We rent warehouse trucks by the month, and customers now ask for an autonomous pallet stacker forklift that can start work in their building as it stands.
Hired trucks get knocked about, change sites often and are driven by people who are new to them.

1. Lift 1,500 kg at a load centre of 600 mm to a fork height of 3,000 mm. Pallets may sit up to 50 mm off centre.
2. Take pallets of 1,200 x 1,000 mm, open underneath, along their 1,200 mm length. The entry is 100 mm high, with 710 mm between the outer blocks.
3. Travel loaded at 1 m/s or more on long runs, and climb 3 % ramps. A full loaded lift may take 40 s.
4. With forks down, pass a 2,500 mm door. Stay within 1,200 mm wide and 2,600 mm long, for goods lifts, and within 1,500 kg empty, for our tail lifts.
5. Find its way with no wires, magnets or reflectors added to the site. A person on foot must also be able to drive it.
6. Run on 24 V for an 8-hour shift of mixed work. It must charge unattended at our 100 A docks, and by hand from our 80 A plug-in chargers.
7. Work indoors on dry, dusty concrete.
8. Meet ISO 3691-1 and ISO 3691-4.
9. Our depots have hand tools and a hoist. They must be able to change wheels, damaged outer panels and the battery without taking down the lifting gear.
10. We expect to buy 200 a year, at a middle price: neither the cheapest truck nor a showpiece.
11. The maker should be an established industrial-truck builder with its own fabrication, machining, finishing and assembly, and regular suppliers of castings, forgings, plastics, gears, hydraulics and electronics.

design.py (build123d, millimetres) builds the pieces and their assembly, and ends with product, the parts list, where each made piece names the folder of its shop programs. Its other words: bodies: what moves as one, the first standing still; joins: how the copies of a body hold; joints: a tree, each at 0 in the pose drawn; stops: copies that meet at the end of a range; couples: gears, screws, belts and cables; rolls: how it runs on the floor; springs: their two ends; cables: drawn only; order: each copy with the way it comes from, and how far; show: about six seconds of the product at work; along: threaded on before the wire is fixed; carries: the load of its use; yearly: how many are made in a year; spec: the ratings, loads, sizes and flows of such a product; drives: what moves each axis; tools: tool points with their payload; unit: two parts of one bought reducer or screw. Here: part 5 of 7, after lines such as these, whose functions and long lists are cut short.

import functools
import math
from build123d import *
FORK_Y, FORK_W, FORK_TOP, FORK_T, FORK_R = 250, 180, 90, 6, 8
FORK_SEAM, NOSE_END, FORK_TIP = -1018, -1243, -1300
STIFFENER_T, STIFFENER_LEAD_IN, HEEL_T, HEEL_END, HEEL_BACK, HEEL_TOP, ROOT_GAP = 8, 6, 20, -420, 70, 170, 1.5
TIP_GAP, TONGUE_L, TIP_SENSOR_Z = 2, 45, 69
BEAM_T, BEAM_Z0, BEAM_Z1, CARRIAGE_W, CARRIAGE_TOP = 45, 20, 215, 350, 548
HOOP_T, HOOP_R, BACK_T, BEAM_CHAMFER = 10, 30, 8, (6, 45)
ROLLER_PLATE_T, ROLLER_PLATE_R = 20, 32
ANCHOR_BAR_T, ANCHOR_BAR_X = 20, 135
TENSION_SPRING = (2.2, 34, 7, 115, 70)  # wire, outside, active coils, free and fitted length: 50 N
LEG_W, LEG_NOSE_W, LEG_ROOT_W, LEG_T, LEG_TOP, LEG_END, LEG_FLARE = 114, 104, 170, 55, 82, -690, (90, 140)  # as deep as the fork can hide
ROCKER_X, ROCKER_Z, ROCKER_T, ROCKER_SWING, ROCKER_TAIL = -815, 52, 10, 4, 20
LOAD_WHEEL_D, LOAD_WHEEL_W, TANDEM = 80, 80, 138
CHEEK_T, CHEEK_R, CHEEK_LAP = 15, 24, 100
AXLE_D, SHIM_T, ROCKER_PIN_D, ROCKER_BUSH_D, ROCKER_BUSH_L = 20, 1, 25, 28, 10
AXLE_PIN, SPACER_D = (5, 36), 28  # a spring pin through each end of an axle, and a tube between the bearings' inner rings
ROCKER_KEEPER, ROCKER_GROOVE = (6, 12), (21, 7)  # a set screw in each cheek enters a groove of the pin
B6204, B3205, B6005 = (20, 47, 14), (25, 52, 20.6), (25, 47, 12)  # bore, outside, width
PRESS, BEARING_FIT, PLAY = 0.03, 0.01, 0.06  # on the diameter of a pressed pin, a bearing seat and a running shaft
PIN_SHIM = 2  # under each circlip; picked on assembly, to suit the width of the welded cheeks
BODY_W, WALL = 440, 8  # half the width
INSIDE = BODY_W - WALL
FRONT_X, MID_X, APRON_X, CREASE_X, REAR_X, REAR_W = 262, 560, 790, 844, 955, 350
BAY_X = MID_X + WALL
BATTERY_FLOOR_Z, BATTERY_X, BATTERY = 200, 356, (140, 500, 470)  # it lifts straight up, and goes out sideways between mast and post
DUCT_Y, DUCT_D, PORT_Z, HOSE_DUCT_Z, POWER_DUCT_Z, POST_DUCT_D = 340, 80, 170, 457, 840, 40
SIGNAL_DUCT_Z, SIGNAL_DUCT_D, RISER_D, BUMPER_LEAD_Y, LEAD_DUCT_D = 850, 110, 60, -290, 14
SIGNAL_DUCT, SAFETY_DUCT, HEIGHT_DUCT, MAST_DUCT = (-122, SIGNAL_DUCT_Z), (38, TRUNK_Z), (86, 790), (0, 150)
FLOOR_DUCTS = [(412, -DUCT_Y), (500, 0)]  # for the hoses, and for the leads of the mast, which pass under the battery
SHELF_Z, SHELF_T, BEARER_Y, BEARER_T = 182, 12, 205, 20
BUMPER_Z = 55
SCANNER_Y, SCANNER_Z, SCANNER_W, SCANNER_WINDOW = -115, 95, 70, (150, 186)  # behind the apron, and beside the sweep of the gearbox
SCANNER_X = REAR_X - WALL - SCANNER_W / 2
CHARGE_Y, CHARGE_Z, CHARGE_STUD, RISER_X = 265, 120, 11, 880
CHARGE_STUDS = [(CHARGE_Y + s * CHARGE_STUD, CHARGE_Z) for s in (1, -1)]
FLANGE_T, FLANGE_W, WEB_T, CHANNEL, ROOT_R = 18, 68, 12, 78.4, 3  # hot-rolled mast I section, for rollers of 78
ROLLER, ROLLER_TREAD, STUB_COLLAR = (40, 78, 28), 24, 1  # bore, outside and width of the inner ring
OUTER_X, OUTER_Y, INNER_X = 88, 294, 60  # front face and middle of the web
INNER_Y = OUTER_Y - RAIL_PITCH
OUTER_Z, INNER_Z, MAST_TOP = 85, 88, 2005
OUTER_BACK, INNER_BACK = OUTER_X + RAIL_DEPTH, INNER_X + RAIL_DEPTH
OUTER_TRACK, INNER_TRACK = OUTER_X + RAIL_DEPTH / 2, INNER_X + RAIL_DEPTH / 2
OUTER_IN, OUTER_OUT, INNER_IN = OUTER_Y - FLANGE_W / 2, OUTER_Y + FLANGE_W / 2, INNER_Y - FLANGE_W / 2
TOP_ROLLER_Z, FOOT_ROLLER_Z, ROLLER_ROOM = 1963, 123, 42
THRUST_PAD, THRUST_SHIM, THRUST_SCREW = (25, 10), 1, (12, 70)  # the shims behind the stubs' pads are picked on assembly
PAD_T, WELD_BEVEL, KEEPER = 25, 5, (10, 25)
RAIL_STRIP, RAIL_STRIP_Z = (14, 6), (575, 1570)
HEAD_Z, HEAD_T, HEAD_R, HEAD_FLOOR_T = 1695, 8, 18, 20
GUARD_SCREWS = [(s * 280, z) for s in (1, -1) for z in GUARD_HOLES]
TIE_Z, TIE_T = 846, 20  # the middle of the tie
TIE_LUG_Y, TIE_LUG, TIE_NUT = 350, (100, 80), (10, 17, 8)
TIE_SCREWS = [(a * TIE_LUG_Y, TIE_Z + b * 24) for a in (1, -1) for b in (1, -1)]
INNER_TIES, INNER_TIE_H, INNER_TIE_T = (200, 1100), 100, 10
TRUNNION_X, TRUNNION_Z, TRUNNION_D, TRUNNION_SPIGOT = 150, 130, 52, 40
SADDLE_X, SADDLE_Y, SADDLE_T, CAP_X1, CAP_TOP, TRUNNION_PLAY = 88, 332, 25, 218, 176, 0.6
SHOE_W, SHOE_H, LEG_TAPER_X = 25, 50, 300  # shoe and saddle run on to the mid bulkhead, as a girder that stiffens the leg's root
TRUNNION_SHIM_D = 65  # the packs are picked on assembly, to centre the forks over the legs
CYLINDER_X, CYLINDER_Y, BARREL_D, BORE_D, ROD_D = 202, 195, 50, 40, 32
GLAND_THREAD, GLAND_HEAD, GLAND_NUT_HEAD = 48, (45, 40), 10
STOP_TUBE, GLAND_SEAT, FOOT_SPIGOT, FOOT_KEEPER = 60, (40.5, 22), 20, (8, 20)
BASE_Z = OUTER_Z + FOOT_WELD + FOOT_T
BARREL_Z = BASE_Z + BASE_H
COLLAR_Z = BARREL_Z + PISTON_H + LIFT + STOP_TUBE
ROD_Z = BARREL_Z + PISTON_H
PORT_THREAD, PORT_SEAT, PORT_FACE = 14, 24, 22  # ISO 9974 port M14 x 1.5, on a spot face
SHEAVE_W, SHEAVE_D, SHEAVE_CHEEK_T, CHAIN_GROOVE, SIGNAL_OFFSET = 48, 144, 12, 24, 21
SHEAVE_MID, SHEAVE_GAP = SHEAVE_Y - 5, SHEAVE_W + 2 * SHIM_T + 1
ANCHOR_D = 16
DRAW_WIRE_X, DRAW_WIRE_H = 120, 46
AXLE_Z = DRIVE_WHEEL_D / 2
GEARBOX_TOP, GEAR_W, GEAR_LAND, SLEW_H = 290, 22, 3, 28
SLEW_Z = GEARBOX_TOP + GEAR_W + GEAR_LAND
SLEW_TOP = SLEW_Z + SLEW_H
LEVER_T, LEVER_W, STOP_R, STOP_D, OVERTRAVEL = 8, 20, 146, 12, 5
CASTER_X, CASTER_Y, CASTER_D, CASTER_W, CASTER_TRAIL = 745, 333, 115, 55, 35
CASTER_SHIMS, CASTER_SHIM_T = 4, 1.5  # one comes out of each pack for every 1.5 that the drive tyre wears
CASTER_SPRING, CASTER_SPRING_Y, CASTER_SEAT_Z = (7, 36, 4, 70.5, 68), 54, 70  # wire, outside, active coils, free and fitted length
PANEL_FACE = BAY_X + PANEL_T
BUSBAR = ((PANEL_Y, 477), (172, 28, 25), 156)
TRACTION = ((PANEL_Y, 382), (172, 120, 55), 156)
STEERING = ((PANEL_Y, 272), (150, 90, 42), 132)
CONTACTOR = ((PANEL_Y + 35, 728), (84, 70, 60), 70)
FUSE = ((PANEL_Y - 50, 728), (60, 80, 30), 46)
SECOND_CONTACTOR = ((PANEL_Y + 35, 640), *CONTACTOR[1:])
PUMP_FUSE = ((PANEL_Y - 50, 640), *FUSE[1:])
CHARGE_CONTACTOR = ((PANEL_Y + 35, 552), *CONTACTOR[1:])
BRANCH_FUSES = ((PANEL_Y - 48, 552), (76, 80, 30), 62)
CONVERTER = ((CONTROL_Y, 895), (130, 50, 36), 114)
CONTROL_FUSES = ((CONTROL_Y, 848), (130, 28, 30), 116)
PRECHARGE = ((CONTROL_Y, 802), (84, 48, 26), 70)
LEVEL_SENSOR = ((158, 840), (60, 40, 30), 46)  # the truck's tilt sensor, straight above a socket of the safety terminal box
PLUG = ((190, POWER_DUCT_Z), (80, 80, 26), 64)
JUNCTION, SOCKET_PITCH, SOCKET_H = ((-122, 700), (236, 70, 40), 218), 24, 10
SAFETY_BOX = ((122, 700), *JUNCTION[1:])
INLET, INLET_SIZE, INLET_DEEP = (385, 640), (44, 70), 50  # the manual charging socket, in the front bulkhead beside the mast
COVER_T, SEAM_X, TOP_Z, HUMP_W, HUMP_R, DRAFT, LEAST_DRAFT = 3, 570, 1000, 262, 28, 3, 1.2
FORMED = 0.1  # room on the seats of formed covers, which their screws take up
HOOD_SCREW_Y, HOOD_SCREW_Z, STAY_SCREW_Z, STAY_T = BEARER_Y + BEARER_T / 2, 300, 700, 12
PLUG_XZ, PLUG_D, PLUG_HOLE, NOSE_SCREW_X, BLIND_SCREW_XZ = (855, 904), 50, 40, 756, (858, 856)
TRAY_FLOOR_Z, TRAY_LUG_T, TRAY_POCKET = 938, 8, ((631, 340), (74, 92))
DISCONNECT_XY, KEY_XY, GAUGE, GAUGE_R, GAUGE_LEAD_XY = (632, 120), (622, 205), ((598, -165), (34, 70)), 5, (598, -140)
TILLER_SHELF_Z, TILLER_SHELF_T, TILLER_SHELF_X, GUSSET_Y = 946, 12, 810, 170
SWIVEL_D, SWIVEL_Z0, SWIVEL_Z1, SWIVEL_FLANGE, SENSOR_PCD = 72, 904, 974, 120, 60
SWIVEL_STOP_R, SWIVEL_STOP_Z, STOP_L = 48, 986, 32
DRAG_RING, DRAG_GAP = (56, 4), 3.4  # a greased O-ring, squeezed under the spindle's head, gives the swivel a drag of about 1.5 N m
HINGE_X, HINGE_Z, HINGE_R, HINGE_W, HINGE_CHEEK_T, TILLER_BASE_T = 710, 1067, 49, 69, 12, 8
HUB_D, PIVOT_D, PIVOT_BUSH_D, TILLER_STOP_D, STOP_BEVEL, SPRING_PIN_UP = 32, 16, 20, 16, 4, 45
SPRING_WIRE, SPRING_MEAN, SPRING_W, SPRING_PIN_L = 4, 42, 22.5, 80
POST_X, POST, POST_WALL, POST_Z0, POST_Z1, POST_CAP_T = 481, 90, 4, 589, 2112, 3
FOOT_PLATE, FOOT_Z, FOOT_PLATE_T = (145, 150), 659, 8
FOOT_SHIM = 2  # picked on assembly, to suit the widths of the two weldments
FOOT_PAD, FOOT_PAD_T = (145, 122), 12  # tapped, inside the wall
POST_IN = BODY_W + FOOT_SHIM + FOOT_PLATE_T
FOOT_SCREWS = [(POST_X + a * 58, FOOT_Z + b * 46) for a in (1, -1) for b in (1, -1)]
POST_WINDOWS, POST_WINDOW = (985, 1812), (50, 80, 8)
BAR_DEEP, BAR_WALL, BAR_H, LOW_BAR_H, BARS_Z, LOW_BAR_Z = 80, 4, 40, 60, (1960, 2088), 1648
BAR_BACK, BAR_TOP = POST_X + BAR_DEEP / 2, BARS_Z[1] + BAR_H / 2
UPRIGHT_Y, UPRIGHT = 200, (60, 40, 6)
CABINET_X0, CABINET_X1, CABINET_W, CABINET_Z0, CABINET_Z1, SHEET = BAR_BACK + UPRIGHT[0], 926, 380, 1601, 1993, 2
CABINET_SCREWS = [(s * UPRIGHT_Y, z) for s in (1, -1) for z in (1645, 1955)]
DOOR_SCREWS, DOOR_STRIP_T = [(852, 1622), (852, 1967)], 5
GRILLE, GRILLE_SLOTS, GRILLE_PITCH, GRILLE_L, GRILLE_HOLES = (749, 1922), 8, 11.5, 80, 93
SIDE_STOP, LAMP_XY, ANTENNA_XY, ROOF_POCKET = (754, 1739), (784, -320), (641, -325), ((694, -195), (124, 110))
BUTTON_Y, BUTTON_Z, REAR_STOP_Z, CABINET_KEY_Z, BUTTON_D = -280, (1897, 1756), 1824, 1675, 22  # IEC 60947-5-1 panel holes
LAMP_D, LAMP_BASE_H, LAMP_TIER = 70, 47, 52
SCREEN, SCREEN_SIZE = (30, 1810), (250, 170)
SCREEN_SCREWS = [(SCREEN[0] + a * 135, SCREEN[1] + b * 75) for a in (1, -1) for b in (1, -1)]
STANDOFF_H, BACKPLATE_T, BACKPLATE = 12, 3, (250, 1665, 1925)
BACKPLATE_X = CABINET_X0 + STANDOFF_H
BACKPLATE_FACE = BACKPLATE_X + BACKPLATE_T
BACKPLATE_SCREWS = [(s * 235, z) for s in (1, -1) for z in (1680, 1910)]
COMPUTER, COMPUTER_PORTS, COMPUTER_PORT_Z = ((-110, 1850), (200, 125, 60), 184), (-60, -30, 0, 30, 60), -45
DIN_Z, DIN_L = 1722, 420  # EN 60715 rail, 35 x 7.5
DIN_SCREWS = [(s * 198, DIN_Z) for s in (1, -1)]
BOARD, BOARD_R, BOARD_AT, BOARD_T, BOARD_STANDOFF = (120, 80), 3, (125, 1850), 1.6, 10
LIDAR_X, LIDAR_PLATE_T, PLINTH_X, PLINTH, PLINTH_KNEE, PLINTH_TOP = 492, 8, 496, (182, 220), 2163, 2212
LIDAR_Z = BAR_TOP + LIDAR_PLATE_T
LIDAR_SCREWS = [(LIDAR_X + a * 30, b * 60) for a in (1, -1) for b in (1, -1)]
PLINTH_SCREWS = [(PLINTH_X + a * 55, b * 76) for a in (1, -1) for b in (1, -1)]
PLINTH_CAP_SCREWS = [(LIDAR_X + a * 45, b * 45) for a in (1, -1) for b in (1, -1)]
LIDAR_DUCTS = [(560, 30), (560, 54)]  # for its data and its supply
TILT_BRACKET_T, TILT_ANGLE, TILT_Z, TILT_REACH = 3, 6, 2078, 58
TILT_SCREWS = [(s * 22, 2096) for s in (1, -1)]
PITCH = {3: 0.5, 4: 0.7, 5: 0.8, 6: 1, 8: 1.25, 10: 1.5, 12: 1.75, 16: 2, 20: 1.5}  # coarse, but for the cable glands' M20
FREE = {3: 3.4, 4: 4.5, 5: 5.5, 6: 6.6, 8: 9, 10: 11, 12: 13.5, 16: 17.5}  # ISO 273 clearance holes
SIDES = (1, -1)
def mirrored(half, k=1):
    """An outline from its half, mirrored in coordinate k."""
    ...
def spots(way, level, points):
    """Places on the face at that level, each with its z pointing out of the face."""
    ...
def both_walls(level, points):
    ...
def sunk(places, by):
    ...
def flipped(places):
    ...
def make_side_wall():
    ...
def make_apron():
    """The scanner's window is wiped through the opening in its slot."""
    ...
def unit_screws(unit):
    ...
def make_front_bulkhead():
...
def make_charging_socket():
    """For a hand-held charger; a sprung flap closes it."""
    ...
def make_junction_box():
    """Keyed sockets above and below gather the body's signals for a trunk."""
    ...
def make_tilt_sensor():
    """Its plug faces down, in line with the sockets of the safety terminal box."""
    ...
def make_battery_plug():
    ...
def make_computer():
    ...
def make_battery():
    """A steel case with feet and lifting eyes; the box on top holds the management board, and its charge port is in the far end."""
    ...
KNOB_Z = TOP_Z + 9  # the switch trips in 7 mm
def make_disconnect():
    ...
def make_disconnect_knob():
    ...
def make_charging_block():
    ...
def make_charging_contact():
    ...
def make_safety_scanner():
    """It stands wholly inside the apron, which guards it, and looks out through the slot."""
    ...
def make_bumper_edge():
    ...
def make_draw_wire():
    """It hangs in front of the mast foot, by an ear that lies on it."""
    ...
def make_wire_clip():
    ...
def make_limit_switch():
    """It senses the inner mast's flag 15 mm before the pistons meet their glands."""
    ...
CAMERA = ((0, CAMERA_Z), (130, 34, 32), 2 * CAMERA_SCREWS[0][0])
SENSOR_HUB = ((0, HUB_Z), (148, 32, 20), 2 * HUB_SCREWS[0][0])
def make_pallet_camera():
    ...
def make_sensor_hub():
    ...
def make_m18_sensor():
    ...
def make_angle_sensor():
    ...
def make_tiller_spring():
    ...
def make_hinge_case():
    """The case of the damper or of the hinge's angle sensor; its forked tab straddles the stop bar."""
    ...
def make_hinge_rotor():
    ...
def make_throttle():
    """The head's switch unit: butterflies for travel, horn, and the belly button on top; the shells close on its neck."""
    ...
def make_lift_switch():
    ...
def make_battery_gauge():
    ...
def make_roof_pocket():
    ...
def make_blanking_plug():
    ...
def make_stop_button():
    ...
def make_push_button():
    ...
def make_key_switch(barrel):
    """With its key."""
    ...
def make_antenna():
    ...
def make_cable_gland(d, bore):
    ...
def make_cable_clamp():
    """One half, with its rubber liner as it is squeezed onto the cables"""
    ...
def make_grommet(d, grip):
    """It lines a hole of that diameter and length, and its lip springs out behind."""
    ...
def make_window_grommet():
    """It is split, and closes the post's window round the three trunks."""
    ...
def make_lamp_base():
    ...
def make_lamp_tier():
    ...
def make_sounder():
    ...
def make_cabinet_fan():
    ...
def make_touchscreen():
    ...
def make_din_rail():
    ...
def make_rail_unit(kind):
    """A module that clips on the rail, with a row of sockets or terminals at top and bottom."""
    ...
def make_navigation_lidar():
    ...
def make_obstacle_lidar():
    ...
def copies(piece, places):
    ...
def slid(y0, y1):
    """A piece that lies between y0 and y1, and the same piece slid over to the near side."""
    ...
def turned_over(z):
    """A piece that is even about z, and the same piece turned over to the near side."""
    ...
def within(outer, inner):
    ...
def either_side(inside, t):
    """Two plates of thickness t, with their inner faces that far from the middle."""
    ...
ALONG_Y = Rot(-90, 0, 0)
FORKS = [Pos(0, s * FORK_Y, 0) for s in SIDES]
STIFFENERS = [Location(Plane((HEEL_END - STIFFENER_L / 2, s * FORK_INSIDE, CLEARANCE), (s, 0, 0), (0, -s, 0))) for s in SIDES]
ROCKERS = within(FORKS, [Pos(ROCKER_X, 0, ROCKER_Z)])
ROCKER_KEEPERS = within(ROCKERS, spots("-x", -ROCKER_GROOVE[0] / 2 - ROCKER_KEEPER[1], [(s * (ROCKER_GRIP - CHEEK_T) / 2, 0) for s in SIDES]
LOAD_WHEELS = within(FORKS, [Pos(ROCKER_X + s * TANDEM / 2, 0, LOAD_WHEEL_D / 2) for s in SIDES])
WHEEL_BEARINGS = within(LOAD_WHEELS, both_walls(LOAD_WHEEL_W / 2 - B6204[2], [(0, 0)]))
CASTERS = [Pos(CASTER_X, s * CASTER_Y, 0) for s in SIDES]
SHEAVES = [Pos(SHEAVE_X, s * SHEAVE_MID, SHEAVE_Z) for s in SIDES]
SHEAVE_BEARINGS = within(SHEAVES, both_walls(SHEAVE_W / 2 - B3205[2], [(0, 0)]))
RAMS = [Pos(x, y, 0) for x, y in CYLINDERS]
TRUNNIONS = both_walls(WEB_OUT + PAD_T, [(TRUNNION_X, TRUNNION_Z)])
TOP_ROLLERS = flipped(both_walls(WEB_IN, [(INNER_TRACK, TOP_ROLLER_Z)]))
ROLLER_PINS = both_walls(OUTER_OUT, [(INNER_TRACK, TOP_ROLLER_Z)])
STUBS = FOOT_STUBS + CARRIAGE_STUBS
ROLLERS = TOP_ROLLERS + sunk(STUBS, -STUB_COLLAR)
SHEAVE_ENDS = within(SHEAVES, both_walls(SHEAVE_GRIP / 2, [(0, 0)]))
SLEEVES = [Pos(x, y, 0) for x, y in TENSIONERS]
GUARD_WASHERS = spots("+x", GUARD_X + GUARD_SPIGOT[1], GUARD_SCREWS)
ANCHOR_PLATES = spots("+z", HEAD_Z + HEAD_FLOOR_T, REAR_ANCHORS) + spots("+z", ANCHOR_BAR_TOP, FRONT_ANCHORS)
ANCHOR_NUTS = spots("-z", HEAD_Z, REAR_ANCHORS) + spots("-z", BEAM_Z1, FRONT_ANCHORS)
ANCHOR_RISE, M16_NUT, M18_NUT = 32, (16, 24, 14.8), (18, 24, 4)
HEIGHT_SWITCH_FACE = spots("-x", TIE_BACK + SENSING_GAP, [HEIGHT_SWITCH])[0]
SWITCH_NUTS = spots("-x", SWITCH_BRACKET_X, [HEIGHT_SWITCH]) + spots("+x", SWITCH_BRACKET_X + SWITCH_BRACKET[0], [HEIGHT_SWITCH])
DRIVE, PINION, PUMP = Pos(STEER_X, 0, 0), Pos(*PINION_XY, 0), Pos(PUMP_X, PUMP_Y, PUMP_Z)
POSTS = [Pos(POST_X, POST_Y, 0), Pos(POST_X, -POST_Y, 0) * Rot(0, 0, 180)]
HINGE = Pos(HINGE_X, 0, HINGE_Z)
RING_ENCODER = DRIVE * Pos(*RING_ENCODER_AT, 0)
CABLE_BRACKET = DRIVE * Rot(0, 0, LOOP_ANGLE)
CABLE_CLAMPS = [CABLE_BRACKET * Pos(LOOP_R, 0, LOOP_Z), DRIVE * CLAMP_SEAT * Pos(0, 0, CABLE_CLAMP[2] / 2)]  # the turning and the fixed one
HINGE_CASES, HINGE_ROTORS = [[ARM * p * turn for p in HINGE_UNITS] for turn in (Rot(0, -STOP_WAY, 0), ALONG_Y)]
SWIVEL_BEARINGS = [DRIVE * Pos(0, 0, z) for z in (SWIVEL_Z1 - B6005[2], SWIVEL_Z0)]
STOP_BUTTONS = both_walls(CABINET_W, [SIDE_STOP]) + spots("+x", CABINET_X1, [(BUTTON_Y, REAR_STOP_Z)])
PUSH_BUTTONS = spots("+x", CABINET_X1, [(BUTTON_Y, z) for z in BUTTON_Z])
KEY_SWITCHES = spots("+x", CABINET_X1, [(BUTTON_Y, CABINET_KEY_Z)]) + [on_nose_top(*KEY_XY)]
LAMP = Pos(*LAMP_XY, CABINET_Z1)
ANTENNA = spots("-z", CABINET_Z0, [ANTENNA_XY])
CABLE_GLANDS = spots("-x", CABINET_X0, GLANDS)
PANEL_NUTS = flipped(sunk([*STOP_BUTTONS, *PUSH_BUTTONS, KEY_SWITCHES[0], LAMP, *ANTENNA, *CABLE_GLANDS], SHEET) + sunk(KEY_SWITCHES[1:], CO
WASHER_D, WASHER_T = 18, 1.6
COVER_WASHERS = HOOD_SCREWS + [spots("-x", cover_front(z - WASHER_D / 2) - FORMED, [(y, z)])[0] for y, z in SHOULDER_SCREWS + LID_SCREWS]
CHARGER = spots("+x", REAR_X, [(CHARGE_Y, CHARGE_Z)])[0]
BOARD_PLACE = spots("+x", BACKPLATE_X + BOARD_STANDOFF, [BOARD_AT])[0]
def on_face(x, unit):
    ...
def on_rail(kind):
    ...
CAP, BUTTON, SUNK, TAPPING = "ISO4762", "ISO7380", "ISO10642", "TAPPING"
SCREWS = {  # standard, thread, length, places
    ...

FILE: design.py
    "Foot screw": (CAP, 10, 30, both_walls(POST_IN, FOOT_SCREWS)),
    "Lidar screw": (CAP, 5, 12, spots("+z", LIDAR_Z + EAR_T, LIDAR_SCREWS)),
    "Plinth screw": (BUTTON, 5, 10, spots("+z", LIDAR_Z + COVER_T, PLINTH_SCREWS)),
    "Plinth cap screw": (BUTTON, 4, 10, spots("+z", PLINTH_TOP, PLINTH_CAP_SCREWS)),
    "Bracket screw": (BUTTON, 4, 8, spots("+x", BAR_BACK + TILT_BRACKET_T, TILT_SCREWS)),
    "Obstacle lidar screw": (BUTTON, 4, 10, within([TILT], spots("+z", TILT_BRACKET_T, TILT_SENSOR_SCREWS))),
    "Cabinet screw": (BUTTON, 6, 10, spots("+x", CABINET_X0 + SHEET, CABINET_SCREWS)),
    "Door screw": (BUTTON, 5, 8, both_walls(CABINET_W, DOOR_SCREWS)),
    "Grille screw": (BUTTON, 4, 10, both_walls(CABINET_W, GRILLE_SCREWS)),
    "Backplate screw": (BUTTON, 5, 12, spots("+x", BACKPLATE_FACE, BACKPLATE_SCREWS)),
    "Computer screw": (CAP, 5, 12, spots("+x", BACKPLATE_FACE + EAR_T, unit_screws(COMPUTER))),
    "Rail screw": (BUTTON, 4, 8, spots("+x", BACKPLATE_FACE + 1, DIN_SCREWS)),
    "Board screw": (CAP, 3, 8, spots("+x", BACKPLATE_X + BOARD_STANDOFF + BOARD_T, BOARD_SCREWS)),
    "Screen screw": (BUTTON, 4, 8, spots("-x", CABINET_X1 - SHEET, SCREEN_SCREWS)),
}


GROMMETS = {  # the hole's diameter and length, places
    "Duct grommet": (DUCT_D, WALL, spots("-x", MID_X, [(-DUCT_Y, HOSE_DUCT_Z), (DUCT_Y, POWER_DUCT_Z)]) + spots("+x", FRONT_X + WALL, [MAST_DUCT]) + spots("+z", BATTERY_FLOOR_Z + WALL, FLOOR_DUCTS)),
    "Signal grommet": (SIGNAL_DUCT_D, WALL, spots("-x", MID_X, [SIGNAL_DUCT])),
    "Port grommet": (POST_DUCT_D, WALL, spots("+x", FRONT_X + WALL, [(s * CYLINDER_Y, PORT_Z) for s in SIDES]) + spots("-x", MID_X, [SAFETY_DUCT, HEIGHT_DUCT])),
    "Riser grommet": (RISER_D, SHELF_T, spots("+z", SHELF_Z + SHELF_T, mirrored([(RISER_X, CHARGE_Y)]))),
    "Lead grommet": (LEAD_DUCT_D, WALL, spots("+x", REAR_X, [(BUMPER_LEAD_Y, BUMPER_Z)]) + spots("+z", LIDAR_Z, LIDAR_DUCTS)),
    "Bar grommet": (BAR_DUCT_D, ANCHOR_BAR_T, spots("+z", ANCHOR_BAR_TOP, BAR_DUCTS)),
    "Post grommet": (POST_DUCT_D, POST_IN + POST_WALL - INSIDE + FOOT_PAD_T, spots("-y", INSIDE - FOOT_PAD_T, [(POST_X, FOOT_Z)])),
}


def grommets(name):
    return copies(make_grommet(*GROMMETS[name][:2]), GROMMETS[name][2])


def screws(name):
    return copies(make_screw(*SCREWS[name][:3]), SCREWS[name][3])


if __name__ == "__main__":
    assembly = Compound(children=[
        Location() * make_front_bulkhead(),  # Front bulkhead-1
        Location() * make_mid_bulkhead(),  # Mid bulkhead-1
        Location() * make_battery_floor(),  # Battery floor-1
        Location() * make_apron(),  # Apron-1
        *copies(make_side_wall(), slid(INSIDE, BODY_W)),  # Side wall
        *copies(make_tie_deck(), turned_over(TIE_Z)),  # Tie deck
        *copies(make_foot_pad(), slid(INSIDE - FOOT_PAD_T, INSIDE)),  # Foot pad
        *copies(make_leg(), FORKS),  # Leg
        *copies(make_leg_cheek(), within(FORKS, either_side(LEG_NOSE_W / 2, CHEEK_T))),  # Leg cheek
        *copies(make_mast_shoe(), [Pos(0, s * (FORK_Y + (LEG_ROOT_W + SHOE_W) / 2), 0) for s in SIDES]),  # Mast shoe
        *copies(make_saddle(), slid(SADDLE_Y, SADDLE_Y + SADDLE_T)),  # Saddle
        *copies(make_saddle_cap(), slid(SADDLE_Y, SADDLE_Y + SADDLE_T)),  # Saddle cap
        *copies(make_caster_shelf(), turned_over(SHELF_Z + SHELF_T / 2)),  # Caster shelf
        *copies(make_drive_bearer(), slid(BEARER_Y, BEARER_Y + BEARER_T)),  # Drive bearer
        Location() * make_pump_bracket(),  # Pump bracket-1
        Location() * make_tiller_shelf(),  # Tiller shelf-1
        *copies(make_shelf_gusset(), [Pos(0, s * GUSSET_Y, 0) for s in SIDES]),  # Shelf gusset
        *copies(make_cover_stay(), slid(HOOD_SCREW_Y, HOOD_SCREW_Y)),  # Cover stay
        *copies(make_tray_lug(), turned_over(TRAY_FLOOR_Z - FORMED - TRAY_LUG_T / 2)),  # Tray lug
        Location() * make_bumper_rail(),  # Bumper rail-1
        Location() * make_bumper_edge(),  # Bumper edge-1

        *copies(make_rocker_plate(), within(ROCKERS, either_side(LOAD_WHEEL_W / 2 + SHIM_T, ROCKER_T))),  # Rocker plate
        *copies(make_ring(ROCKER_PIN_D, ROCKER_BUSH_D, ROCKER_BUSH_L), within(ROCKERS, both_walls(LOAD_WHEEL_W / 2 + SHIM_T + ROCKER_T - ROCKER_BUSH_L, [(0, 0)]))),  # Rocker bush
        *copies(make_rocker_pin(), within(ROCKERS, [ALONG_Y])),  # Rocker pin
        *copies(make_set_screw(*ROCKER_KEEPER), ROCKER_KEEPERS),  # Rocker keeper
        *copies(make_wheel_axle(), within(LOAD_WHEELS, [ALONG_Y])),  # Wheel axle
        *copies(make_spring_pin(*AXLE_PIN), within(LOAD_WHEELS, spots("+z", -AXLE_PIN[1] / 2, [(0, s * AXLE_PIN_Y) for s in SIDES]))),  # Axle pin
        *copies(make_wheel_spacer(), within(LOAD_WHEELS, [ALONG_Y])),  # Wheel spacer
        *copies(make_load_wheel(), within(LOAD_WHEELS, [ALONG_Y])),  # Load wheel
        *copies(make_inner_ring(B6204), WHEEL_BEARINGS),  # Wheel bearing inner ring
        *copies(make_outer_ring(B6204), WHEEL_BEARINGS),  # Wheel bearing outer ring
        *copies(make_ring(AXLE_D + 0.1, 28, SHIM_T), sunk(WHEEL_BEARINGS, -B6204[2])),  # Wheel shim
        *copies(make_caster_shim(), within(CASTERS, [Pos(0, 0, SHELF_Z - (k + 1) * CASTER_SHIM_T) for k in range(CASTER_SHIMS)])),  # Caster shim
        *copies(make_caster_plate(), CASTERS),  # Caster plate
        *copies(make_caster_fork(), CASTERS),  # Caster fork
        *copies(make_caster_axle(), CASTERS),  # Caster axle
        *copies(make_coil_spring(CASTER_SPRING), within(CASTERS, spots("+z", CASTER_SEAT_Z, CASTER_SPRINGS))),  # Caster spring
        *copies(make_caster_wheel(), within(CASTERS, [Pos(CASTER_TRAIL, 0, CASTER_D / 2) * ALONG_Y])),  # Caster wheel

        *copies(make_rail(OUTER_Z, RAIL_TOP), [Pos(OUTER_TRACK, s * OUTER_Y, 0) for s in SIDES]),  # Outer rail
        *copies(make_rail_strip(), slid(OUTER_OUT, OUTER_OUT + RAIL_STRIP[1])),  # Rail strip
        *copies(make_roller_block(), slid(WEB_IN, OUTER_OUT)),  # Roller block
        *copies(make_trunnion_pad(), slid(WEB_OUT, WEB_OUT + PAD_T)),  # Trunnion pad
        *copies(make_trunnion(), TRUNNIONS),  # Trunnion
        *copies(make_ring(TRUNNION_D, TRUNNION_SHIM_D, SADDLE_Y - WEB_OUT - PAD_T), TRUNNIONS),  # Trunnion shim
        Location() * make_mast_foot(),  # Mast foot-1
        Location() * make_mast_tie(),  # Mast tie-1
        *copies(make_tie_lug(), slid(TIE_LUG_Y, TIE_LUG_Y)),  # Tie lug
        *copies(make_nut(*TIE_NUT), spots("+x", FRONT_X + WALL, TIE_SCREWS)),  # Tie nut
        Location() * make_head_bracket(),  # Head bracket-1
        Location() * make_head_floor(),  # Head floor-1
        *copies(make_guard_post(), spots("+x", OUTER_BACK, GUARD_SCREWS)),  # Guard post
        Location() * make_mast_guard(),  # Mast guard-1
        *copies(make_ring(6.4, WASHER_D, WASHER_T), GUARD_WASHERS),  # Guard washer
        *copies(make_roller_pin(), ROLLER_PINS),  # Roller pin
        *copies(make_set_screw(*KEEPER), spots("+z", TOP_ROLLER_Z + KEEPER_GROOVE / 2 + KEEPER[1], mirrored([KEEPER_AT]))),  # Keeper screw
        *copies(make_ring(18, THRUST_PAD[0] - 0.2, THRUST_SHIM), sunk(STUBS, THRUST_SHIM - PAD_FLOOR)),  # Thrust shim
        *copies(make_thrust_pad(), sunk(TOP_ROLLERS + STUBS, -PAD_FLOOR)),  # Thrust pad
        *copies(make_set_screw(*THRUST_SCREW), flipped(sunk(TOP_ROLLERS, THRUST_SCREW[1] - PAD_FLOOR))),  # Thrust screw
        *copies(make_nut(THRUST_SCREW[0], 18, 6), sunk(ROLLER_PINS, -PIN_HEAD[1])),  # Thrust nut
        *copies(make_inner_ring(ROLLER), ROLLERS),  # Mast roller inner ring
        *copies(make_roller_ring(), ROLLERS),  # Mast roller outer ring
        *copies(make_roller_stub(), STUBS),  # Roller stub
        *copies(make_rail(RAIL_BOTTOM, MAST_TOP), [Pos(INNER_TRACK, s * INNER_Y, 0) for s in SIDES]),  # Inner rail
        *copies(make_rail_foot(), [Pos(0, s * INNER_Y + WEB_T / 2, RAIL_BOTTOM) * Rot(90, 0, 0) for s in SIDES]),  # Rail foot
        *copies(make_inner_tie(), [Pos(0, 0, z) for z in INNER_TIES]),  # Inner tie
        Location() * make_limit_flag(),  # Limit flag-1
        Location() * make_crown(),  # Crown-1
        *copies(make_sheave_cheek(), within([Pos(0, s * SHEAVE_MID, 0) for s in SIDES], either_side(SHEAVE_GAP / 2, SHEAVE_CHEEK_T))),  # Sheave cheek
        *copies(make_sheave(), [p * Rot(-90 * s, 0, 0) for p, s in zip(SHEAVES, SIDES)]),  # Sheave
        *copies(make_sheave_pin(), within(SHEAVES, [ALONG_Y])),  # Sheave pin
        *copies(make_inner_ring(B3205), SHEAVE_BEARINGS),  # Sheave bearing inner ring
        *copies(make_outer_ring(B3205), SHEAVE_BEARINGS),  # Sheave bearing outer ring
        *copies(make_ring(B3205[0] + 0.1, 33, SHIM_T), sunk(SHEAVE_BEARINGS, -B3205[2])),  # Sheave shim
        *copies(make_ring(B3205[0] + 0.1, 35, PIN_SHIM), SHEAVE_ENDS),  # Pin shim
        *copies(make_circlip(B3205[0]), sunk(SHEAVE_ENDS, -PIN_SHIM - 0.15)),  # Sheave circlip
        *copies(make_chain_anchor(), sunk(ANCHOR_PLATES, -ANCHOR_RISE)),  # Chain anchor
        *copies(make_nut(*M16_NUT), ANCHOR_PLATES + ANCHOR_NUTS),  # Anchor nut
        *copies(make_nut(*M16_NUT[:2], 8), sunk(ANCHOR_NUTS, -M16_NUT[2])),  # Anchor lock nut
        Pos(DRAW_WIRE_X, 0, BASE_Z) * make_draw_wire(),  # Draw wire encoder-1
        spots("-z", BEAM_Z1, [(DRAW_WIRE_X, 0)])[0] * make_wire_clip(),  # Wire clip-1
        *copies(make_cable_gland(MAST_GLAND_D, 8.6), spots("+z", HEAD_Z + HEAD_FLOOR_T, RISERS) + spots("+z", SLEEVE_TOP, TENSIONERS)),  # Mast gland
        *copies(make_tension_sleeve(), SLEEVES),  # Tension sleeve
        *copies(make_coil_spring(TENSION_SPRING), sunk(SLEEVES, -SLEEVE_SEAT)),  # Tension spring
        Pos(0, 0, HEAD_Z) * make_limit_switch(),  # Lift limit switch-1
        Location() * make_switch_bracket(),  # Switch bracket-1
        HEIGHT_SWITCH_FACE * make_m18_sensor(),  # Height safety switch-1
        *copies(make_nut(*M18_NUT), SWITCH_NUTS),  # Switch nut

        *copies(make_cylinder_base(), sunk(RAMS, -BASE_Z)),  # Cylinder base
        *copies(make_set_screw(*FOOT_KEEPER), spots("-x", CYLINDER_X - FOOT_SPIGOT / 2 + 2 - FOOT_KEEPER[1], FOOT_KEEPERS)),  # Foot keeper
        *copies(make_cylinder_clamp(), RAMS),  # Cylinder clamp
        *copies(make_cylinder_barrel(), sunk(RAMS, PILOT - BARREL_Z)),  # Cylinder barrel
        *copies(make_cylinder_collar(), sunk(RAMS, -COLLAR_Z)),  # Cylinder collar
        *copies(make_cylinder_gland(), sunk(RAMS, -COLLAR_Z)),  # Cylinder gland
        *copies(make_gland_nut(), sunk(RAMS, -COLLAR_Z)),  # Gland nut
        *copies(make_o_ring(ROD_D, 3), sunk(RAMS, 6 - COLLAR_Z - GLAND_HEAD[1])),  # Rod wiper
        *copies(make_piston(), sunk(RAMS, -BARREL_Z)),  # Piston
        *copies(make_ring(SEAL_GROOVE[0], BORE_D + 1, 4.8), sunk(RAMS, -BARREL_Z - SEAL_GROOVE[1] - 0.6)),  # Piston seal
        *copies(make_guide_ring(), sunk(RAMS, -BARREL_Z - GUIDE_GROOVE[1] - 0.1)),  # Guide ring
        *copies(make_piston_rod(), sunk(RAMS, -ROD_Z)),  # Piston rod
        *copies(make_hose_fitting(), within(RAMS, spots("+x", PORT_FACE, [(0, PORT_Z)]))),  # Hose fitting
        PUMP * make_valve_block(),  # Valve block-1
        PUMP * make_oil_tank(),  # Oil tank-1
        PUMP * Pos(0, PUMP_MID, 0) * make_pump_motor(),  # Pump motor-1
        PUMP * PUMP_PORT[0] * Rot(0, 0, 90) * make_hose_tee(),  # Hose tee-1

        Location() * make_carriage_beam(),  # Carriage beam-1
        Location() * make_carriage_hoop(),  # Carriage hoop-1
        Location() * make_carriage_plate(),  # Carriage plate-1
        *copies(make_roller_plate(), slid(ROLLER_PLATE_Y - ROLLER_PLATE_T, ROLLER_PLATE_Y)),  # Roller plate
        Location() * make_anchor_bar(),  # Anchor bar-1
        *copies(make_fork(), FORKS),  # Fork
        *copies(make_fork_heel(), within(FORKS, either_side(FORK_INSIDE - HEEL_T, HEEL_T))),  # Fork heel
        *copies(make_fork_stiffener(), within(FORKS, STIFFENERS)),  # Fork stiffener
        *copies(make_fork_nose(), FORKS),  # Fork nose
        *copies(make_fork_tip(), FORKS),  # Fork tip
        *copies(make_tip_sensor(), within(FORKS, spots("-x", FORK_TIP, [(0, TIP_SENSOR_Z)]))),  # Fork tip sensor
        *copies(make_m18_sensor(), spots("-x", 0, PALLET_SENSORS)),  # Pallet sensor
        *copies(make_nut(*M18_NUT), spots("+x", BEAM_T, PALLET_SENSORS)),  # Sensor nut

        on_face(BACK_T, CAMERA) * make_pallet_camera(),  # Pallet camera-1
        on_face(BACK_T, SENSOR_HUB) * make_sensor_hub(),  # Sensor hub-1

        DRIVE * make_drive_plate(),  # Drive plate-1
        *copies(make_dowel(STOP_D, STOP_L), within([DRIVE], spots("+z", SLEW_TOP, STEER_STOPS))),  # Steering stop pin
        DRIVE * Pos(0, 0, SLEW_Z) * make_slew_outer(),  # Slewing bearing outer ring-1
        DRIVE * Pos(0, 0, SLEW_Z) * make_slew_inner(),  # Slewing bearing inner ring-1
        DRIVE * Pos(0, 0, GEARBOX_TOP) * make_ring_gear(),  # Ring gear-1
        DRIVE * make_gearbox_housing(),  # Gearbox housing-1
        DRIVE * make_gearbox_input(),  # Gearbox input-1
        DRIVE * Pos(0, LAYSHAFT_Y, 0) * make_gearbox_layshaft(),  # Gearbox layshaft-1
        DRIVE * make_gearbox_output(),  # Gearbox output-1
        DRIVE * Pos(0, 0, AXLE_Z) * ALONG_Y * make_drive_wheel(),  # Drive wheel-1
        DRIVE * make_traction_stator(),  # Traction stator-1
        DRIVE * make_traction_rotor(),  # Traction rotor-1
        DRIVE * make_brake(),  # Brake-1
        DRIVE * make_brake_disc(),  # Brake disc-1
        DRIVE * make_encoder(),  # Traction encoder-1
        DRIVE * make_encoder_disc(),  # Encoder disc-1
        DRIVE * make_steering_stop_lever(),  # Steering stop lever-1
        CABLE_BRACKET * make_cable_bracket(),  # Cable bracket-1
        *copies(make_cable_clamp(), flipped(CABLE_CLAMPS) + CABLE_CLAMPS),  # Cable clamp
        PINION * make_steering_gearbox(),  # Steering gearbox-1
        PINION * make_steering_shaft(),  # Steering shaft-1
        PINION * make_steering_stator(),  # Steering stator-1
        PINION * make_steering_rotor(),  # Steering rotor-1
        PINION * Pos(0, 0, PINION_Z) * make_pinion(),  # Pinion-1
        PINION * Pos(0, 0, PINION_Z) * make_key(),  # Pinion key-1
        PINION * Pos(0, 0, PINION_Z - 3) * make_ring(FREE[8], 32, 3),  # Pinion washer-1
        RING_ENCODER * make_ring_encoder(),  # Steering encoder-1
        RING_ENCODER * Pos(0, 0, MEASURING_Z) * make_measuring_pinion(),  # Measuring pinion-1

        Pos(BATTERY_X, 0, BATTERY_FLOOR_Z + WALL) * make_battery(),  # Battery-1
        spots("-x", MID_X, [PLUG[0]])[0] * Rot(0, 0, 90) * make_battery_plug(),  # Battery plug-1
        on_face(BAY_X, JUNCTION) * make_junction_box(),  # Junction box-1
        on_face(BAY_X, SAFETY_BOX) * make_junction_box(),  # Safety terminal box-1
        Location() * make_controller_plate(),  # Controller plate-1
        on_face(PANEL_FACE, TRACTION) * make_controller(TRACTION),  # Traction controller-1
        on_face(PANEL_FACE, STEERING) * make_controller(STEERING),  # Steering controller-1
        on_face(PANEL_FACE, BUSBAR) * make_controller(BUSBAR),  # Negative busbar-1
        on_face(BAY_X, CONVERTER) * make_controller(CONVERTER),  # Converter-1
        on_face(BAY_X, CONTROL_FUSES) * make_controller(CONTROL_FUSES),  # Control fuses-1
        on_face(BAY_X, PRECHARGE) * make_controller(PRECHARGE),  # Precharge relay-1
        on_face(BAY_X, LEVEL_SENSOR) * make_tilt_sensor(),  # Tilt sensor-1
        spots("-x", FRONT_X, [INLET])[0] * Rot(0, 0, 180) * make_charging_socket(),  # Charging socket-1
        *copies(make_controller(CONTACTOR), [on_face(PANEL_FACE, unit) for unit in (CONTACTOR, SECOND_CONTACTOR)]),  # Line contactor
        on_face(PANEL_FACE, FUSE) * make_controller(FUSE),  # Main fuse-1
        on_face(PANEL_FACE, PUMP_FUSE) * make_controller(PUMP_FUSE),  # Pump fuse-1
        on_face(PANEL_FACE, BRANCH_FUSES) * make_controller(BRANCH_FUSES),  # Branch fuses-1
        on_face(PANEL_FACE, CHARGE_CONTACTOR) * make_controller(CHARGE_CONTACTOR),  # Charging contactor-1
        Pos(*DISCONNECT_XY, TILLER_SHELF_Z) * make_disconnect(),  # Disconnect switch-1
        Pos(*DISCONNECT_XY, KNOB_Z) * make_disconnect_knob(),  # Emergency stop knob-1
        Pos(SCANNER_X, SCANNER_Y, 0) * make_safety_scanner(),  # Safety scanner-1
        CHARGER * make_charging_block(),  # Charging block-1
        *copies(make_charging_contact(), [CHARGER * Rot(0, 0, a) * Pos(CHARGE_STUD, 0, 0) for a in (0, 180)]),  # Charging contact
        *copies(make_nut(8, 13, 4), spots("-x", REAR_X, CHARGE_STUDS)),  # Charging nut

        Location() * make_rear_cover(),  # Rear cover-1
        Location() * make_top_cover(),  # Top cover-1
        on_nose_top(*GAUGE[0]) * make_battery_gauge(),  # Battery gauge-1
        Location() * make_battery_lid(),  # Battery lid-1
        Location() * make_far_shoulder(),  # Far shoulder-1
        Location() * make_near_shoulder(),  # Near shoulder-1
        Location() * make_far_tray(),  # Far tray-1
        Location() * make_near_tray(),  # Near tray-1
        *copies(make_ring(6.4, WASHER_D, WASHER_T), COVER_WASHERS),  # Cover washer
        *copies(make_blanking_plug(), on_nose_flank(*PLUG_XZ)),  # Blanking plug
        *copies(make_nut(5, 8, 4.7), flipped(sunk(on_nose_flank(*BLIND_SCREW_XZ), COVER_T + 0.04))),  # Blanking nut

        DRIVE * make_swivel_housing(),  # Swivel housing-1
        DRIVE * make_tiller_spindle(),  # Tiller spindle-1
        DRIVE * Pos(0, 0, SWIVEL_Z1 + DRAG_GAP / 2) * make_o_ring(*DRAG_RING),  # Drag ring-1
        *copies(make_inner_ring(B6005), SWIVEL_BEARINGS),  # Swivel bearing inner ring
        *copies(make_outer_ring(B6005), SWIVEL_BEARINGS),  # Swivel bearing outer ring
        DRIVE * Pos(0, 0, SWIVEL_Z0 - 1.25) * make_circlip(B6005[0]),  # Spindle circlip-1
        *copies(make_dowel(STOP_D, STOP_L), within([DRIVE], spots("+z", SHELF_TOP, SWIVEL_PINS) + sunk(SWIVEL_DOG, STOP_L / 2))),  # Swivel stop pin
        DRIVE * Pos(0, 0, SWIVEL_Z0) * make_angle_sensor(),  # Tiller angle sensor-1
        DRIVE * Pos(0, 0, SWIVEL_Z0 - 16) * make_ring(B6005[0] + PLAY, 36, 12),  # Angle sensor rotor-1
        Location() * make_tiller_base(),  # Tiller base-1
        *copies(make_tiller_cheek(), either_side(CHEEK_IN, HINGE_CHEEK_T)),  # Tiller cheek
        STOP_BAR * ALONG_Y * make_tiller_stop(),  # Tiller stop-1
        HINGE * ALONG_Y * make_pivot_pin(),  # Pivot pin-1
        *copies(make_pivot_cap(), both_walls(HINGE_W, [(HINGE_X, HINGE_Z)])),  # Pivot cap
        ARM * make_tiller_arm(),  # Tiller arm-1
        ARM * ALONG_Y * make_tiller_hub(),  # Tiller hub-1
        *copies(make_ring(PIVOT_D, PIVOT_BUSH_D, 20), both_walls(CHEEK_IN - 21, [(HINGE_X, HINGE_Z)])),  # Pivot bush
        ARM * Pos(0, -SPRING_PIN_L / 2, SPRING_PIN_UP) * ALONG_Y * make_dowel(8, SPRING_PIN_L),  # Spring pin-1
        *copies(make_tiller_spring(), [ARM * Pos(0, s * SPRING_Y, 0) for s in SIDES]),  # Tiller spring
        HINGE_CASES[0] * make_hinge_case(),  # Tiller damper-1
        HINGE_ROTORS[0] * make_hinge_rotor(),  # Damper rotor-1
        HINGE_CASES[1] * make_hinge_case(),  # Hinge angle sensor-1
        HINGE_ROTORS[1] * make_hinge_rotor(),  # Hinge sensor rotor-1
        ARM * make_tiller_stem(),  # Tiller stem-1
        HANDLE * make_head_front_shell(),  # Head front shell-1
        HANDLE * make_head_rear_shell(),  # Head rear shell-1
        HANDLE * make_throttle(),  # Throttle unit-1
        *copies(make_lift_switch(), within([HANDLE], LIFT_SWITCHES)),  # Lift switch

        *copies(make_post(), POSTS),  # Post
        *copies(make_post_cap(), within(POSTS, [Pos(0, 0, POST_Z1), Pos(0, 0, POST_Z0 - POST_CAP_T)])),  # Post cap
        *copies(make_foot_plate(), slid(BODY_W + FOOT_SHIM, POST_IN)),  # Foot plate
        *copies(make_foot_shim(), slid(BODY_W, BODY_W + FOOT_SHIM)),  # Foot shim
        Pos(POST_X, 0, BARS_Z[1]) * make_top_bar(),  # Top bar-1
        Pos(POST_X, 0, BARS_Z[0]) * make_middle_bar(),  # Middle bar-1
        Pos(POST_X, 0, LOW_BAR_Z) * make_low_bar(),  # Low bar-1
        *copies(make_upright(), [Pos(BAR_BACK + UPRIGHT[0] / 2, s * UPRIGHT_Y, 0) for s in SIDES]),  # Upright
        Location() * make_lidar_plate(),  # Lidar plate-1
        Pos(LIDAR_X, 0, LIDAR_Z) * make_navigation_lidar(),  # Navigation lidar-1
        Location() * make_plinth(),  # Plinth-1
        Location() * make_plinth_cap(),  # Plinth cap-1
        spots("-y", POST_IN, [(POST_X, POST_WINDOWS[1])])[0] * make_window_grommet(),  # Window grommet-1
        Location() * make_sensor_bracket(),  # Sensor bracket-1
        TILT * make_obstacle_lidar(),  # Obstacle lidar-1

        Location() * make_cabinet_shell(),  # Cabinet shell-1
        Location() * make_cabinet_roof(),  # Cabinet roof-1
        Location() * make_cabinet_floor(),  # Cabinet floor-1
        Location() * make_cabinet_door(),  # Cabinet door-1
        *copies(make_door_strip(), slid(CABINET_W - SHEET - DOOR_STRIP_T, CABINET_W - SHEET)),  # Door strip
        Pos(*ROOF_POCKET[0], CABINET_Z1) * make_roof_pocket(),  # Roof pocket-1
        *copies(make_stop_button(), STOP_BUTTONS),  # Emergency stop button
        *copies(make_push_button(), PUSH_BUTTONS),  # Push button
        KEY_SWITCHES[0] * make_key_switch(18),  # Key switch-1
        KEY_SWITCHES[1] * make_key_switch(4),  # Flush key switch-1
        ANTENNA[0] * make_antenna(),  # Antenna-1
        *copies(make_cable_gland(BUTTON_D, 11.6), CABLE_GLANDS),  # Cable gland
        *copies(make_nut(BUTTON_D, 27, 5), PANEL_NUTS),  # Panel nut
        LAMP * make_lamp_base(),  # Stack light base-1
        LAMP * Pos(0, 0, LAMP_BASE_H) * make_lamp_tier(),  # Green lamp-1
        LAMP * Pos(0, 0, LAMP_BASE_H + LAMP_TIER) * make_lamp_tier(),  # Amber lamp-1
        LAMP * Pos(0, 0, LAMP_BASE_H + 2 * LAMP_TIER) * make_lamp_tier(),  # Red lamp-1
        spots("+y", SHEET - CABINET_W, [GRILLE])[0] * make_sounder(),  # Sounder-1
        spots("-y", CABINET_W - SHEET, [GRILLE])[0] * make_cabinet_fan(),  # Cabinet fan-1
        spots("+x", CABINET_X1, [SCREEN])[0] * make_touchscreen(),  # Touchscreen-1
        *copies(make_ring(5, M5_STANDOFF, STANDOFF_H), spots("+x", CABINET_X0, BACKPLATE_SCREWS)),  # Backplate standoff
        Location() * make_backplate(),  # Backplate-1
        *copies(make_clinch_nut(5), spots("-x", BACKPLATE_X, unit_screws(COMPUTER))),  # Computer nut
        *copies(make_clinch_nut(4), spots("-x", BACKPLATE_X, DIN_SCREWS)),  # Rail nut
        on_face(BACKPLATE_FACE, COMPUTER) * make_computer(),  # Navigation computer-1
        spots("+x", BACKPLATE_FACE, [(0, DIN_Z)])[0] * make_din_rail(),  # DIN rail-1
        on_rail("safety") * make_rail_unit("safety"),  # Safety controller-1
        on_rail("switch") * make_rail_unit("switch"),  # Ethernet switch-1
        on_rail("wifi") * make_rail_unit("wifi"),  # Wireless client-1
        on_rail("terminals") * make_rail_unit("terminals"),  # Terminal row-1
        *copies(make_ring(3, M3_STANDOFF, BOARD_STANDOFF), spots("+x", BACKPLATE_X, BOARD_SCREWS)),  # Board standoff
        BOARD_PLACE * make_signal_board(),  # Signal board-1

        *grommets("Duct grommet"),  # Duct grommet
        *grommets("Signal grommet"),  # Signal grommet
        *grommets("Port grommet"),  # Port grommet
        *grommets("Riser grommet"),  # Riser grommet
        *grommets("Lead grommet"),  # Lead grommet
        *grommets("Bar grommet"),  # Bar grommet
        *grommets("Post grommet"),  # Post grommet

        *screws("Caster screw"),  # Caster screw
        *screws("Saddle screw"),  # Saddle screw
        *screws("Tie screw"),  # Tie screw
        *screws("Clamp screw"),  # Clamp screw
        *screws("Guard screw"),  # Guard screw
        *screws("Rod screw"),  # Rod screw
        *screws("Draw wire screw"),  # Draw wire screw
        *screws("Limit switch screw"),  # Limit switch screw
        *screws("Carriage screw"),  # Carriage screw
        *screws("Tip screw"),  # Tip screw
        *screws("Drive plate screw"),  # Drive plate screw
        *screws("Slew screw"),  # Slew screw
        *screws("Motor screw"),  # Motor screw
        *screws("Lever screw"),  # Lever screw
        *screws("Wheel screw"),  # Wheel screw
        *screws("Brake screw"),  # Brake screw
        *screws("Cable clamp screw"),  # Cable clamp screw
        *screws("Encoder screw"),  # Encoder screw
        *screws("Gearhead screw"),  # Gearhead screw
        *screws("Pinion screw"),  # Pinion screw
        *screws("Pump screw"),  # Pump screw
        *screws("Tank screw"),  # Tank screw
        *screws("Panel screw"),  # Panel screw
        *screws("Controller screw"),  # Controller screw
        *screws("Plug screw"),  # Plug screw
        *screws("Junction screw"),  # Junction screw
        *screws("Control screw"),  # Control screw
        *screws("Inlet screw"),  # Inlet screw
        *screws("Battery screw"),  # Battery screw
        *screws("Scanner screw"),  # Scanner screw
        *screws("Charging screw"),  # Charging screw
        *screws("Bumper screw"),  # Bumper screw
        *screws("Cover screw"),  # Cover screw
        *screws("Top cover screw"),  # Top cover screw
        *screws("Blanking screw"),  # Blanking screw
        *screws("Tray screw"),  # Tray screw
        *screws("Disconnect screw"),  # Disconnect screw
        *screws("Swivel screw"),  # Swivel screw
        *screws("Angle sensor screw"),  # Angle sensor screw
        *screws("Tiller base screw"),  # Tiller base screw
        *screws("Pivot screw"),  # Pivot screw
        *screws("Arm screw"),  # Arm screw
        *screws("Shell screw"),  # Shell screw
        *screws("Grip screw"),  # Grip screw
        *screws("Foot screw"),  # Foot screw
        *screws("Lidar screw"),  # Lidar screw
        *screws("Plinth screw"),  # Plinth screw
        *screws("Plinth cap screw"),  # Plinth cap screw
        *screws("Bracket screw"),  # Bracket screw
        *screws("Obstacle lidar screw"),  # Obstacle lidar screw
        *screws("Cabinet screw"),  # Cabinet screw
        *screws("Door screw"),  # Door screw
        *screws("Grille screw"),  # Grille screw
        *screws("Backplate screw"),  # Backplate screw
        *screws("Computer screw"),  # Computer screw
        *screws("Rail screw"),  # Rail screw
        *screws("Board screw"),  # Board screw
        *screws("Screen screw"),  # Screen screw
    ])


# ================================================================ the product
WHITE, GREY, MAST_GREY, BLACK, ZINC = "#dedede paint", "#4f4d4e paint", "#595758 paint", "#232323 plastic", "zinc steel"
S235, S355, DC01, C45 = "mild steel S235", "structural steel S355", "steel DC01", "steel C45"


def made(material, finish, *names):
    return {name: {"folder": name.lower().replace(" ", "_"), "material": material, "finish": finish} for name in names}


def bought(what, grams, finish=BLACK, threads=(), material=None, **more):
    return {"bought": what, "grams": grams, "finish": finish, **({"threads": list(threads)} if threads else {}), **({"material": material} if material else {}), **more}


def thread(places, d, length, pitch=None, male=False):
    """Threads that run from each place into its face."""
    return [{"male": male, "d": d, "pitch": pitch or PITCH[d], "from": tuple(p.position), "to": tuple((p * Pos(0, 0, -length)).position)} for p in places]


LOCKED = "with locking patch DIN 267-28"  # polyamide, which is harmless to the ABS covers
PANEL_THREAD = thread(ORIGIN, BUTTON_D, 12, 1.5, male=True)
GEARBOX = "helical bevel gearbox 24:1 for a 230 mm wheel, axle in two taper roller bearings, lip seal, oil bath"
TRACTION_MOTOR = "brushless traction motor 24 V 1.5 kW 6 N m 2400 rpm with its own commutation sensor"
STEERING_MOTOR = "servo gear motor 24 V 400 W 1.27 N m 3000 rpm with planetary gearbox 50:1 and absolute encoder"
STEERING_ENCODER = "two-channel absolute encoder 24 V 1 W with a measuring pinion, module 2.5, 20 teeth"
POWER_UNIT = "hydraulic power unit: DC motor 24 V 3 kW with its 250 A speed controller, CAN, key-switch input, gear pump 7 l/min, relief valve 160 bar, 5 l tank with elbow filler, proportional lowering valve"
CASTER = "sprung swivel caster, polyurethane 115 x 55, sealed ball bearings, 600 kg, 5 mm of travel on two coil springs of 250 N/mm, which bear 625 N each at ride height"
SLEWING = "sealed four-point slewing ring bearing 160 x 266 x 28"
BRAKE = "spring-applied brake 24 V 16 N m"
ENCODER = "two-channel incremental safety encoder, 1024 lines"
MAST_ROLLER = "sealed mast roller bearing 40 x 78 x 28, cylindrical rollers, 60 kN static"
DAMPER = "one-way rotary vane damper 72 x 12, 2.5 N m s per radian, 12 N m"
HINGE_SENSOR = "hollow-shaft angle sensor 72 x 12, 24 V, two channels"
SHEAVE_BEARING = "double-row ball bearing 3205-2RS, 25 x 52 x 20.6"
ANGLE_SENSOR = "hollow-shaft angle sensor with a bonded magnet ring, two channels"
STACK_LIGHT = "stack light 24 V 3 W, 70 mm, three colours"
CHARGING = "charging plate 24 V 100 A, two poles"

pieces = {
    **made(S235, WHITE, "Side wall", "Apron", "Mast shoe"),
    **made(S235, GREY, "Front bulkhead", "Mid bulkhead", "Battery floor", "Tie deck", "Foot pad", "Caster shelf", "Drive bearer", "Pump bracket", "Tiller shelf", "Shelf gusset", "Cover stay", "Tray lug",
           "Bumper rail", "Drive plate", "Post", "Post cap", "Foot plate", "Top bar", "Middle bar", "Low bar", "Upright", "Lidar plate", "Sensor bracket", "Door strip"),
    **made(S235, "#393939 paint", "Tiller base", "Tiller cheek", "Tiller arm", "Tiller hub", "Pivot cap"),
    **made(S355, "#393939 paint", "Tiller stop"),
    **made(DC01, "#4a4849 paint", "Cabinet shell", "Cabinet roof", "Cabinet floor", "Cabinet door"),
    **made(S355, MAST_GREY, "Leg", "Leg cheek", "Saddle", "Saddle cap", "Rocker plate", "Rail strip", "Roller block", "Trunnion pad", "Trunnion", "Mast foot", "Mast tie", "Tie lug", "Switch bracket", "Head bracket",
           "Head floor", "Guard post", "Cylinder clamp", "Roller stub", "Rail foot", "Inner tie", "Limit flag", "Crown", "Sheave cheek", "Cylinder base", "Cylinder barrel", "Cylinder collar",
           "Carriage beam", "Carriage hoop", "Carriage plate", "Roller plate", "Anchor bar", "Fork", "Fork heel", "Fork stiffener", "Fork nose"),
    **made("phosphor bronze", "bronze", "Thrust pad"),
    **made("spring steel", ZINC, "Tension spring"),
    **made("PC", "clear", "Mast guard"),
    **made("alloy steel 42CrMo4", "blackened steel", "Rocker pin", "Wheel axle", "Roller pin", "Sheave pin", "Ring gear", "Pinion"),
    **made(C45, ZINC, "Sheave", "Tiller spindle", "Pivot pin"),
    **made(C45, "blackened steel", "Piston", "Gland nut"),
    **made(S355, ZINC, "Steering stop lever", "Tiller stem", "Tension sleeve", "Wheel spacer"),
    **made("cast iron", "blackened steel", "Cylinder gland"),
    **made("hardened shaft steel", "chrome", "Piston rod"),
    **made("aluminium 6061-T6", "aluminium", "Swivel housing", "Controller plate"),
    **made("galvanised steel DX51D", ZINC, "Backplate", "Foot shim", "Caster shim"),
    **made("ABS", "#353536 plastic", "Rear cover"),
    **made("ABS", "#767475 plastic", "Top cover"),
    **made("ABS", "#8b8b8b plastic", "Battery lid"),
    **made("ABS", "#dedede plastic", "Far shoulder", "Near shoulder"),
    **made("ABS", "#303031 plastic", "Far tray", "Near tray"),
    **made("ABS", "#4f4d4e plastic", "Plinth", "Plinth cap"),
    **made("PA6-GF30", "#2b2b2c plastic", "Head front shell", "Head rear shell"),
    **made("cast steel", GREY, "Fork tip"),
    **made("FR4", "green", "Signal board"),
    **made(S235, ZINC, "Cable bracket"),

    **{name: {"bought": f"TAPPING {d}x{length}" if standard == TAPPING else f"{standard} M{d}x{length} {LOCKED}", "finish": "blackened steel"} for name, (standard, d, length, _) in SCREWS.items()},
    **{f"{name} bearing {ring} ring": {"bought": f"BEARING {number}"} for name, number in (("Wheel", 6204), ("Swivel", 6005)) for ring in ("inner", "outer")},
    **{name: {"bought": f"ISO4026 M{d}x{length} {LOCKED}"} for name, (d, length) in (("Keeper screw", KEEPER), ("Foot keeper", FOOT_KEEPER), ("Rocker keeper", ROCKER_KEEPER))},
    "Thrust screw": {"bought": f"ISO4026 M{THRUST_SCREW[0]}x{THRUST_SCREW[1]}", "finish": "blackened steel"},
    "Thrust nut": {"bought": f"ISO4035 M{THRUST_SCREW[0]}"},
    "Drag ring": {"bought": f"ORING {DRAG_RING[0]}x{DRAG_RING[1]}", "material": "rubber NBR"},
    **{name: bought(f"hot-rolled mast I section 114 x 68 x 12, S450J2, 26.6 kg/m, {length} long", round(26.6 * length), MAST_GREY, material="steel")
       for name, length in (("Outer rail", RAIL_TOP - OUTER_Z), ("Inner rail", MAST_TOP - RAIL_BOTTOM))},
    "Anchor nut": {"bought": "ISO4032 M16"},
    "Anchor lock nut": {"bought": "ISO4035 M16"},
    "Blanking nut": {"bought": "ISO4032 M5"},
    "Computer nut": {"bought": "CLINCH M5"},
    "Rail nut": {"bought": "CLINCH M4"},
    "Backplate standoff": {"bought": f"STANDOFF M5x{STANDOFF_H}"},
    "Board standoff": {"bought": f"STANDOFF M3x{BOARD_STANDOFF}"},
    **{f"{name} stop pin": {"bought": f"ISO2338 {STOP_D}x{STOP_L}"} for name in ("Steering", "Swivel")},
    "Spring pin": {"bought": f"ISO2338 8x{SPRING_PIN_L}"},
    "Rod wiper": {"bought": f"ORING {ROD_D}x3", "material": "rubber NBR"},
    **{f"{name} circlip": bought("circlip DIN 471 25 x 1.2", 2, "blackened steel", material="spring steel", flexible=True) for name in ("Sheave", "Spindle")},
    **{f"{name} washer": bought("large washer ISO 7093 M6", 3, "blackened steel") for name in ("Cover", "Guard")},
    **{name: bought(f"grommet for a hole {d} x {grip}", round(d * (grip + 10) / 60), "black rubber", material="rubber EPDM") for name, (d, grip, _) in GROMMETS.items()},
    "Window grommet": bought("split cable entry grommet 50 x 80, three ways", 45, "black rubber", material="rubber EPDM"),
    "Wire clip": bought("wire end fitting M6 of the draw-wire encoder", 8, "steel", thread(ORIGIN, 6, 10, male=True)),
    **{f"{name} nut": bought("lock nut M18 x 1", 6, "steel", thread([Pos(0, 0, 4)], 18, 4, 1)) for name in ("Sensor", "Switch")},
    "Axle pin": bought(f"slotted spring pin ISO 8752 {AXLE_PIN[0]} x {AXLE_PIN[1]}", 3, "blackened steel", material="spring steel"),
    "Wheel shim": bought("shim washer DIN 988 20 x 28 x 1", 2, "steel"),
    "Trunnion shim": bought("pack of shim washers DIN 988 52 x 65", 60, "steel"),
    "Tie nut": bought("hexagon weld nut DIN 929 M10", 12, GREY, thread([Pos(0, 0, TIE_NUT[2])], TIE_NUT[0], TIE_NUT[2]), material="steel"),
    "Sheave shim": bought("shim washer 25 x 33 x 1", 3, "steel"),

    "Thrust shim": bought("shim washer DIN 988 18 x 25 x 1", 2, "steel"),
    "Pin shim": bought("shim washer DIN 988 25 x 35 x 2", 7, "steel"),
    "Pinion washer": bought("shaft end washer 9 x 32 x 3", 17, ZINC),
    "Pinion key": bought("parallel key DIN 6885 6 x 6 x 36", 10, "steel"),
    "Rocker bush": bought("wrapped bronze bush ISO 3547 25 x 28 x 10", 11, "bronze", material="phosphor bronze"),
    "Pivot bush": bought("sintered bronze bush 16 x 20 x 20", 16, "bronze", material="sintered bronze"),
    "Panel nut": bought("panel nut M22 x 1.5", 8, ZINC, thread([Pos(0, 0, 5)], BUTTON_D, 5, 1.5)),
    "Piston seal": bought("piston U-seal 40 x 32 x 5, 250 bar", 3, "blue rubber", material="rubber NBR"),
    "Guide ring": bought("split guide ring 40 x 37 x 9.7", 6, "brown plastic", material="PTFE", flexible=True),
    "Tiller spring": bought("torsion spring, wire 4, mean diameter 42, 4.6 coils, 4.2 N m per radian, 15 degrees of preload", 70, ZINC, material="spring steel"),
    "Load wheel": bought("polyurethane load wheel 80 x 80 on a steel core, 700 kg", 1100, "#2a2a2a plastic"),
    "Caster plate": bought(CASTER, 2200, ZINC),
    "Caster fork": bought(CASTER, 2600, ZINC),
    "Caster axle": bought(CASTER, 600, ZINC),
    "Caster spring": bought(CASTER, 165, ZINC, material="spring steel"),
    "Caster wheel": bought(CASTER, 1400, "#2a2a2a plastic"),
    "Mast roller inner ring": bought(MAST_ROLLER, 200, "steel", material="bearing steel 100Cr6"),
    "Mast roller outer ring": bought(MAST_ROLLER, 500, "steel", material="bearing steel 100Cr6"),
    "Sheave bearing inner ring": bought(SHEAVE_BEARING, 60, "steel", material="bearing steel 100Cr6"),
    "Sheave bearing outer ring": bought(SHEAVE_BEARING, 120, "steel", material="bearing steel 100Cr6"),
    "Chain anchor": bought("anchor bolt M16 with pin for leaf chain LH1044", 280, "blackened steel", thread(ORIGIN, ANCHOR_D, ANCHOR_STUD, male=True)),
    "Hose fitting": bought("hydraulic fitting M14 x 1.5 with hose burst valve and bonded seal", 70, ZINC, thread(ORIGIN, PORT_THREAD, 12, 1.5, male=True)),
    "Hose tee": bought("hydraulic two-way fitting M14 x 1.5 with bonded seal", 190, ZINC, thread(ORIGIN, PORT_THREAD, 12, 1.5, male=True)),
    "Valve block": bought(POWER_UNIT, 3500, "aluminium", thread(PUMP_TAPS, 10, 22) + thread(PUMP_PORT, PORT_THREAD, 16, 1.5)),
    "Oil tank": bought(POWER_UNIT, 5000, "#e8e4dc plastic", thread(spots("+z", -19, TANK_SCREWS), 6, 12)),
    "Pump motor": bought(POWER_UNIT, 9800, "black paint"),
    "Slewing bearing outer ring": bought(SLEWING, 4500, "steel", thread(spots("+z", SLEW_H, SLEW_SCREWS), 8, 20)),
    "Slewing bearing inner ring": bought(SLEWING, 2900, "steel"),
    "Gearbox housing": bought(GEARBOX, 18000, "black paint", thread(spots("+z", GEARBOX_TOP, RING_SCREWS), 8, 18)),
    "Gearbox input": bought(GEARBOX, 200, "steel"),
    "Gearbox layshaft": bought(GEARBOX, 1300, "steel"),
    "Gearbox output": bought(GEARBOX, 5000, "steel", thread(spots("-y", HUB_Y, WHEEL_SCREWS), 10, 20)),
    "Drive wheel": bought("polyurethane drive wheel 230 x 75 on an iron rim, 1200 kg", 6500, "#d89a1c plastic"),
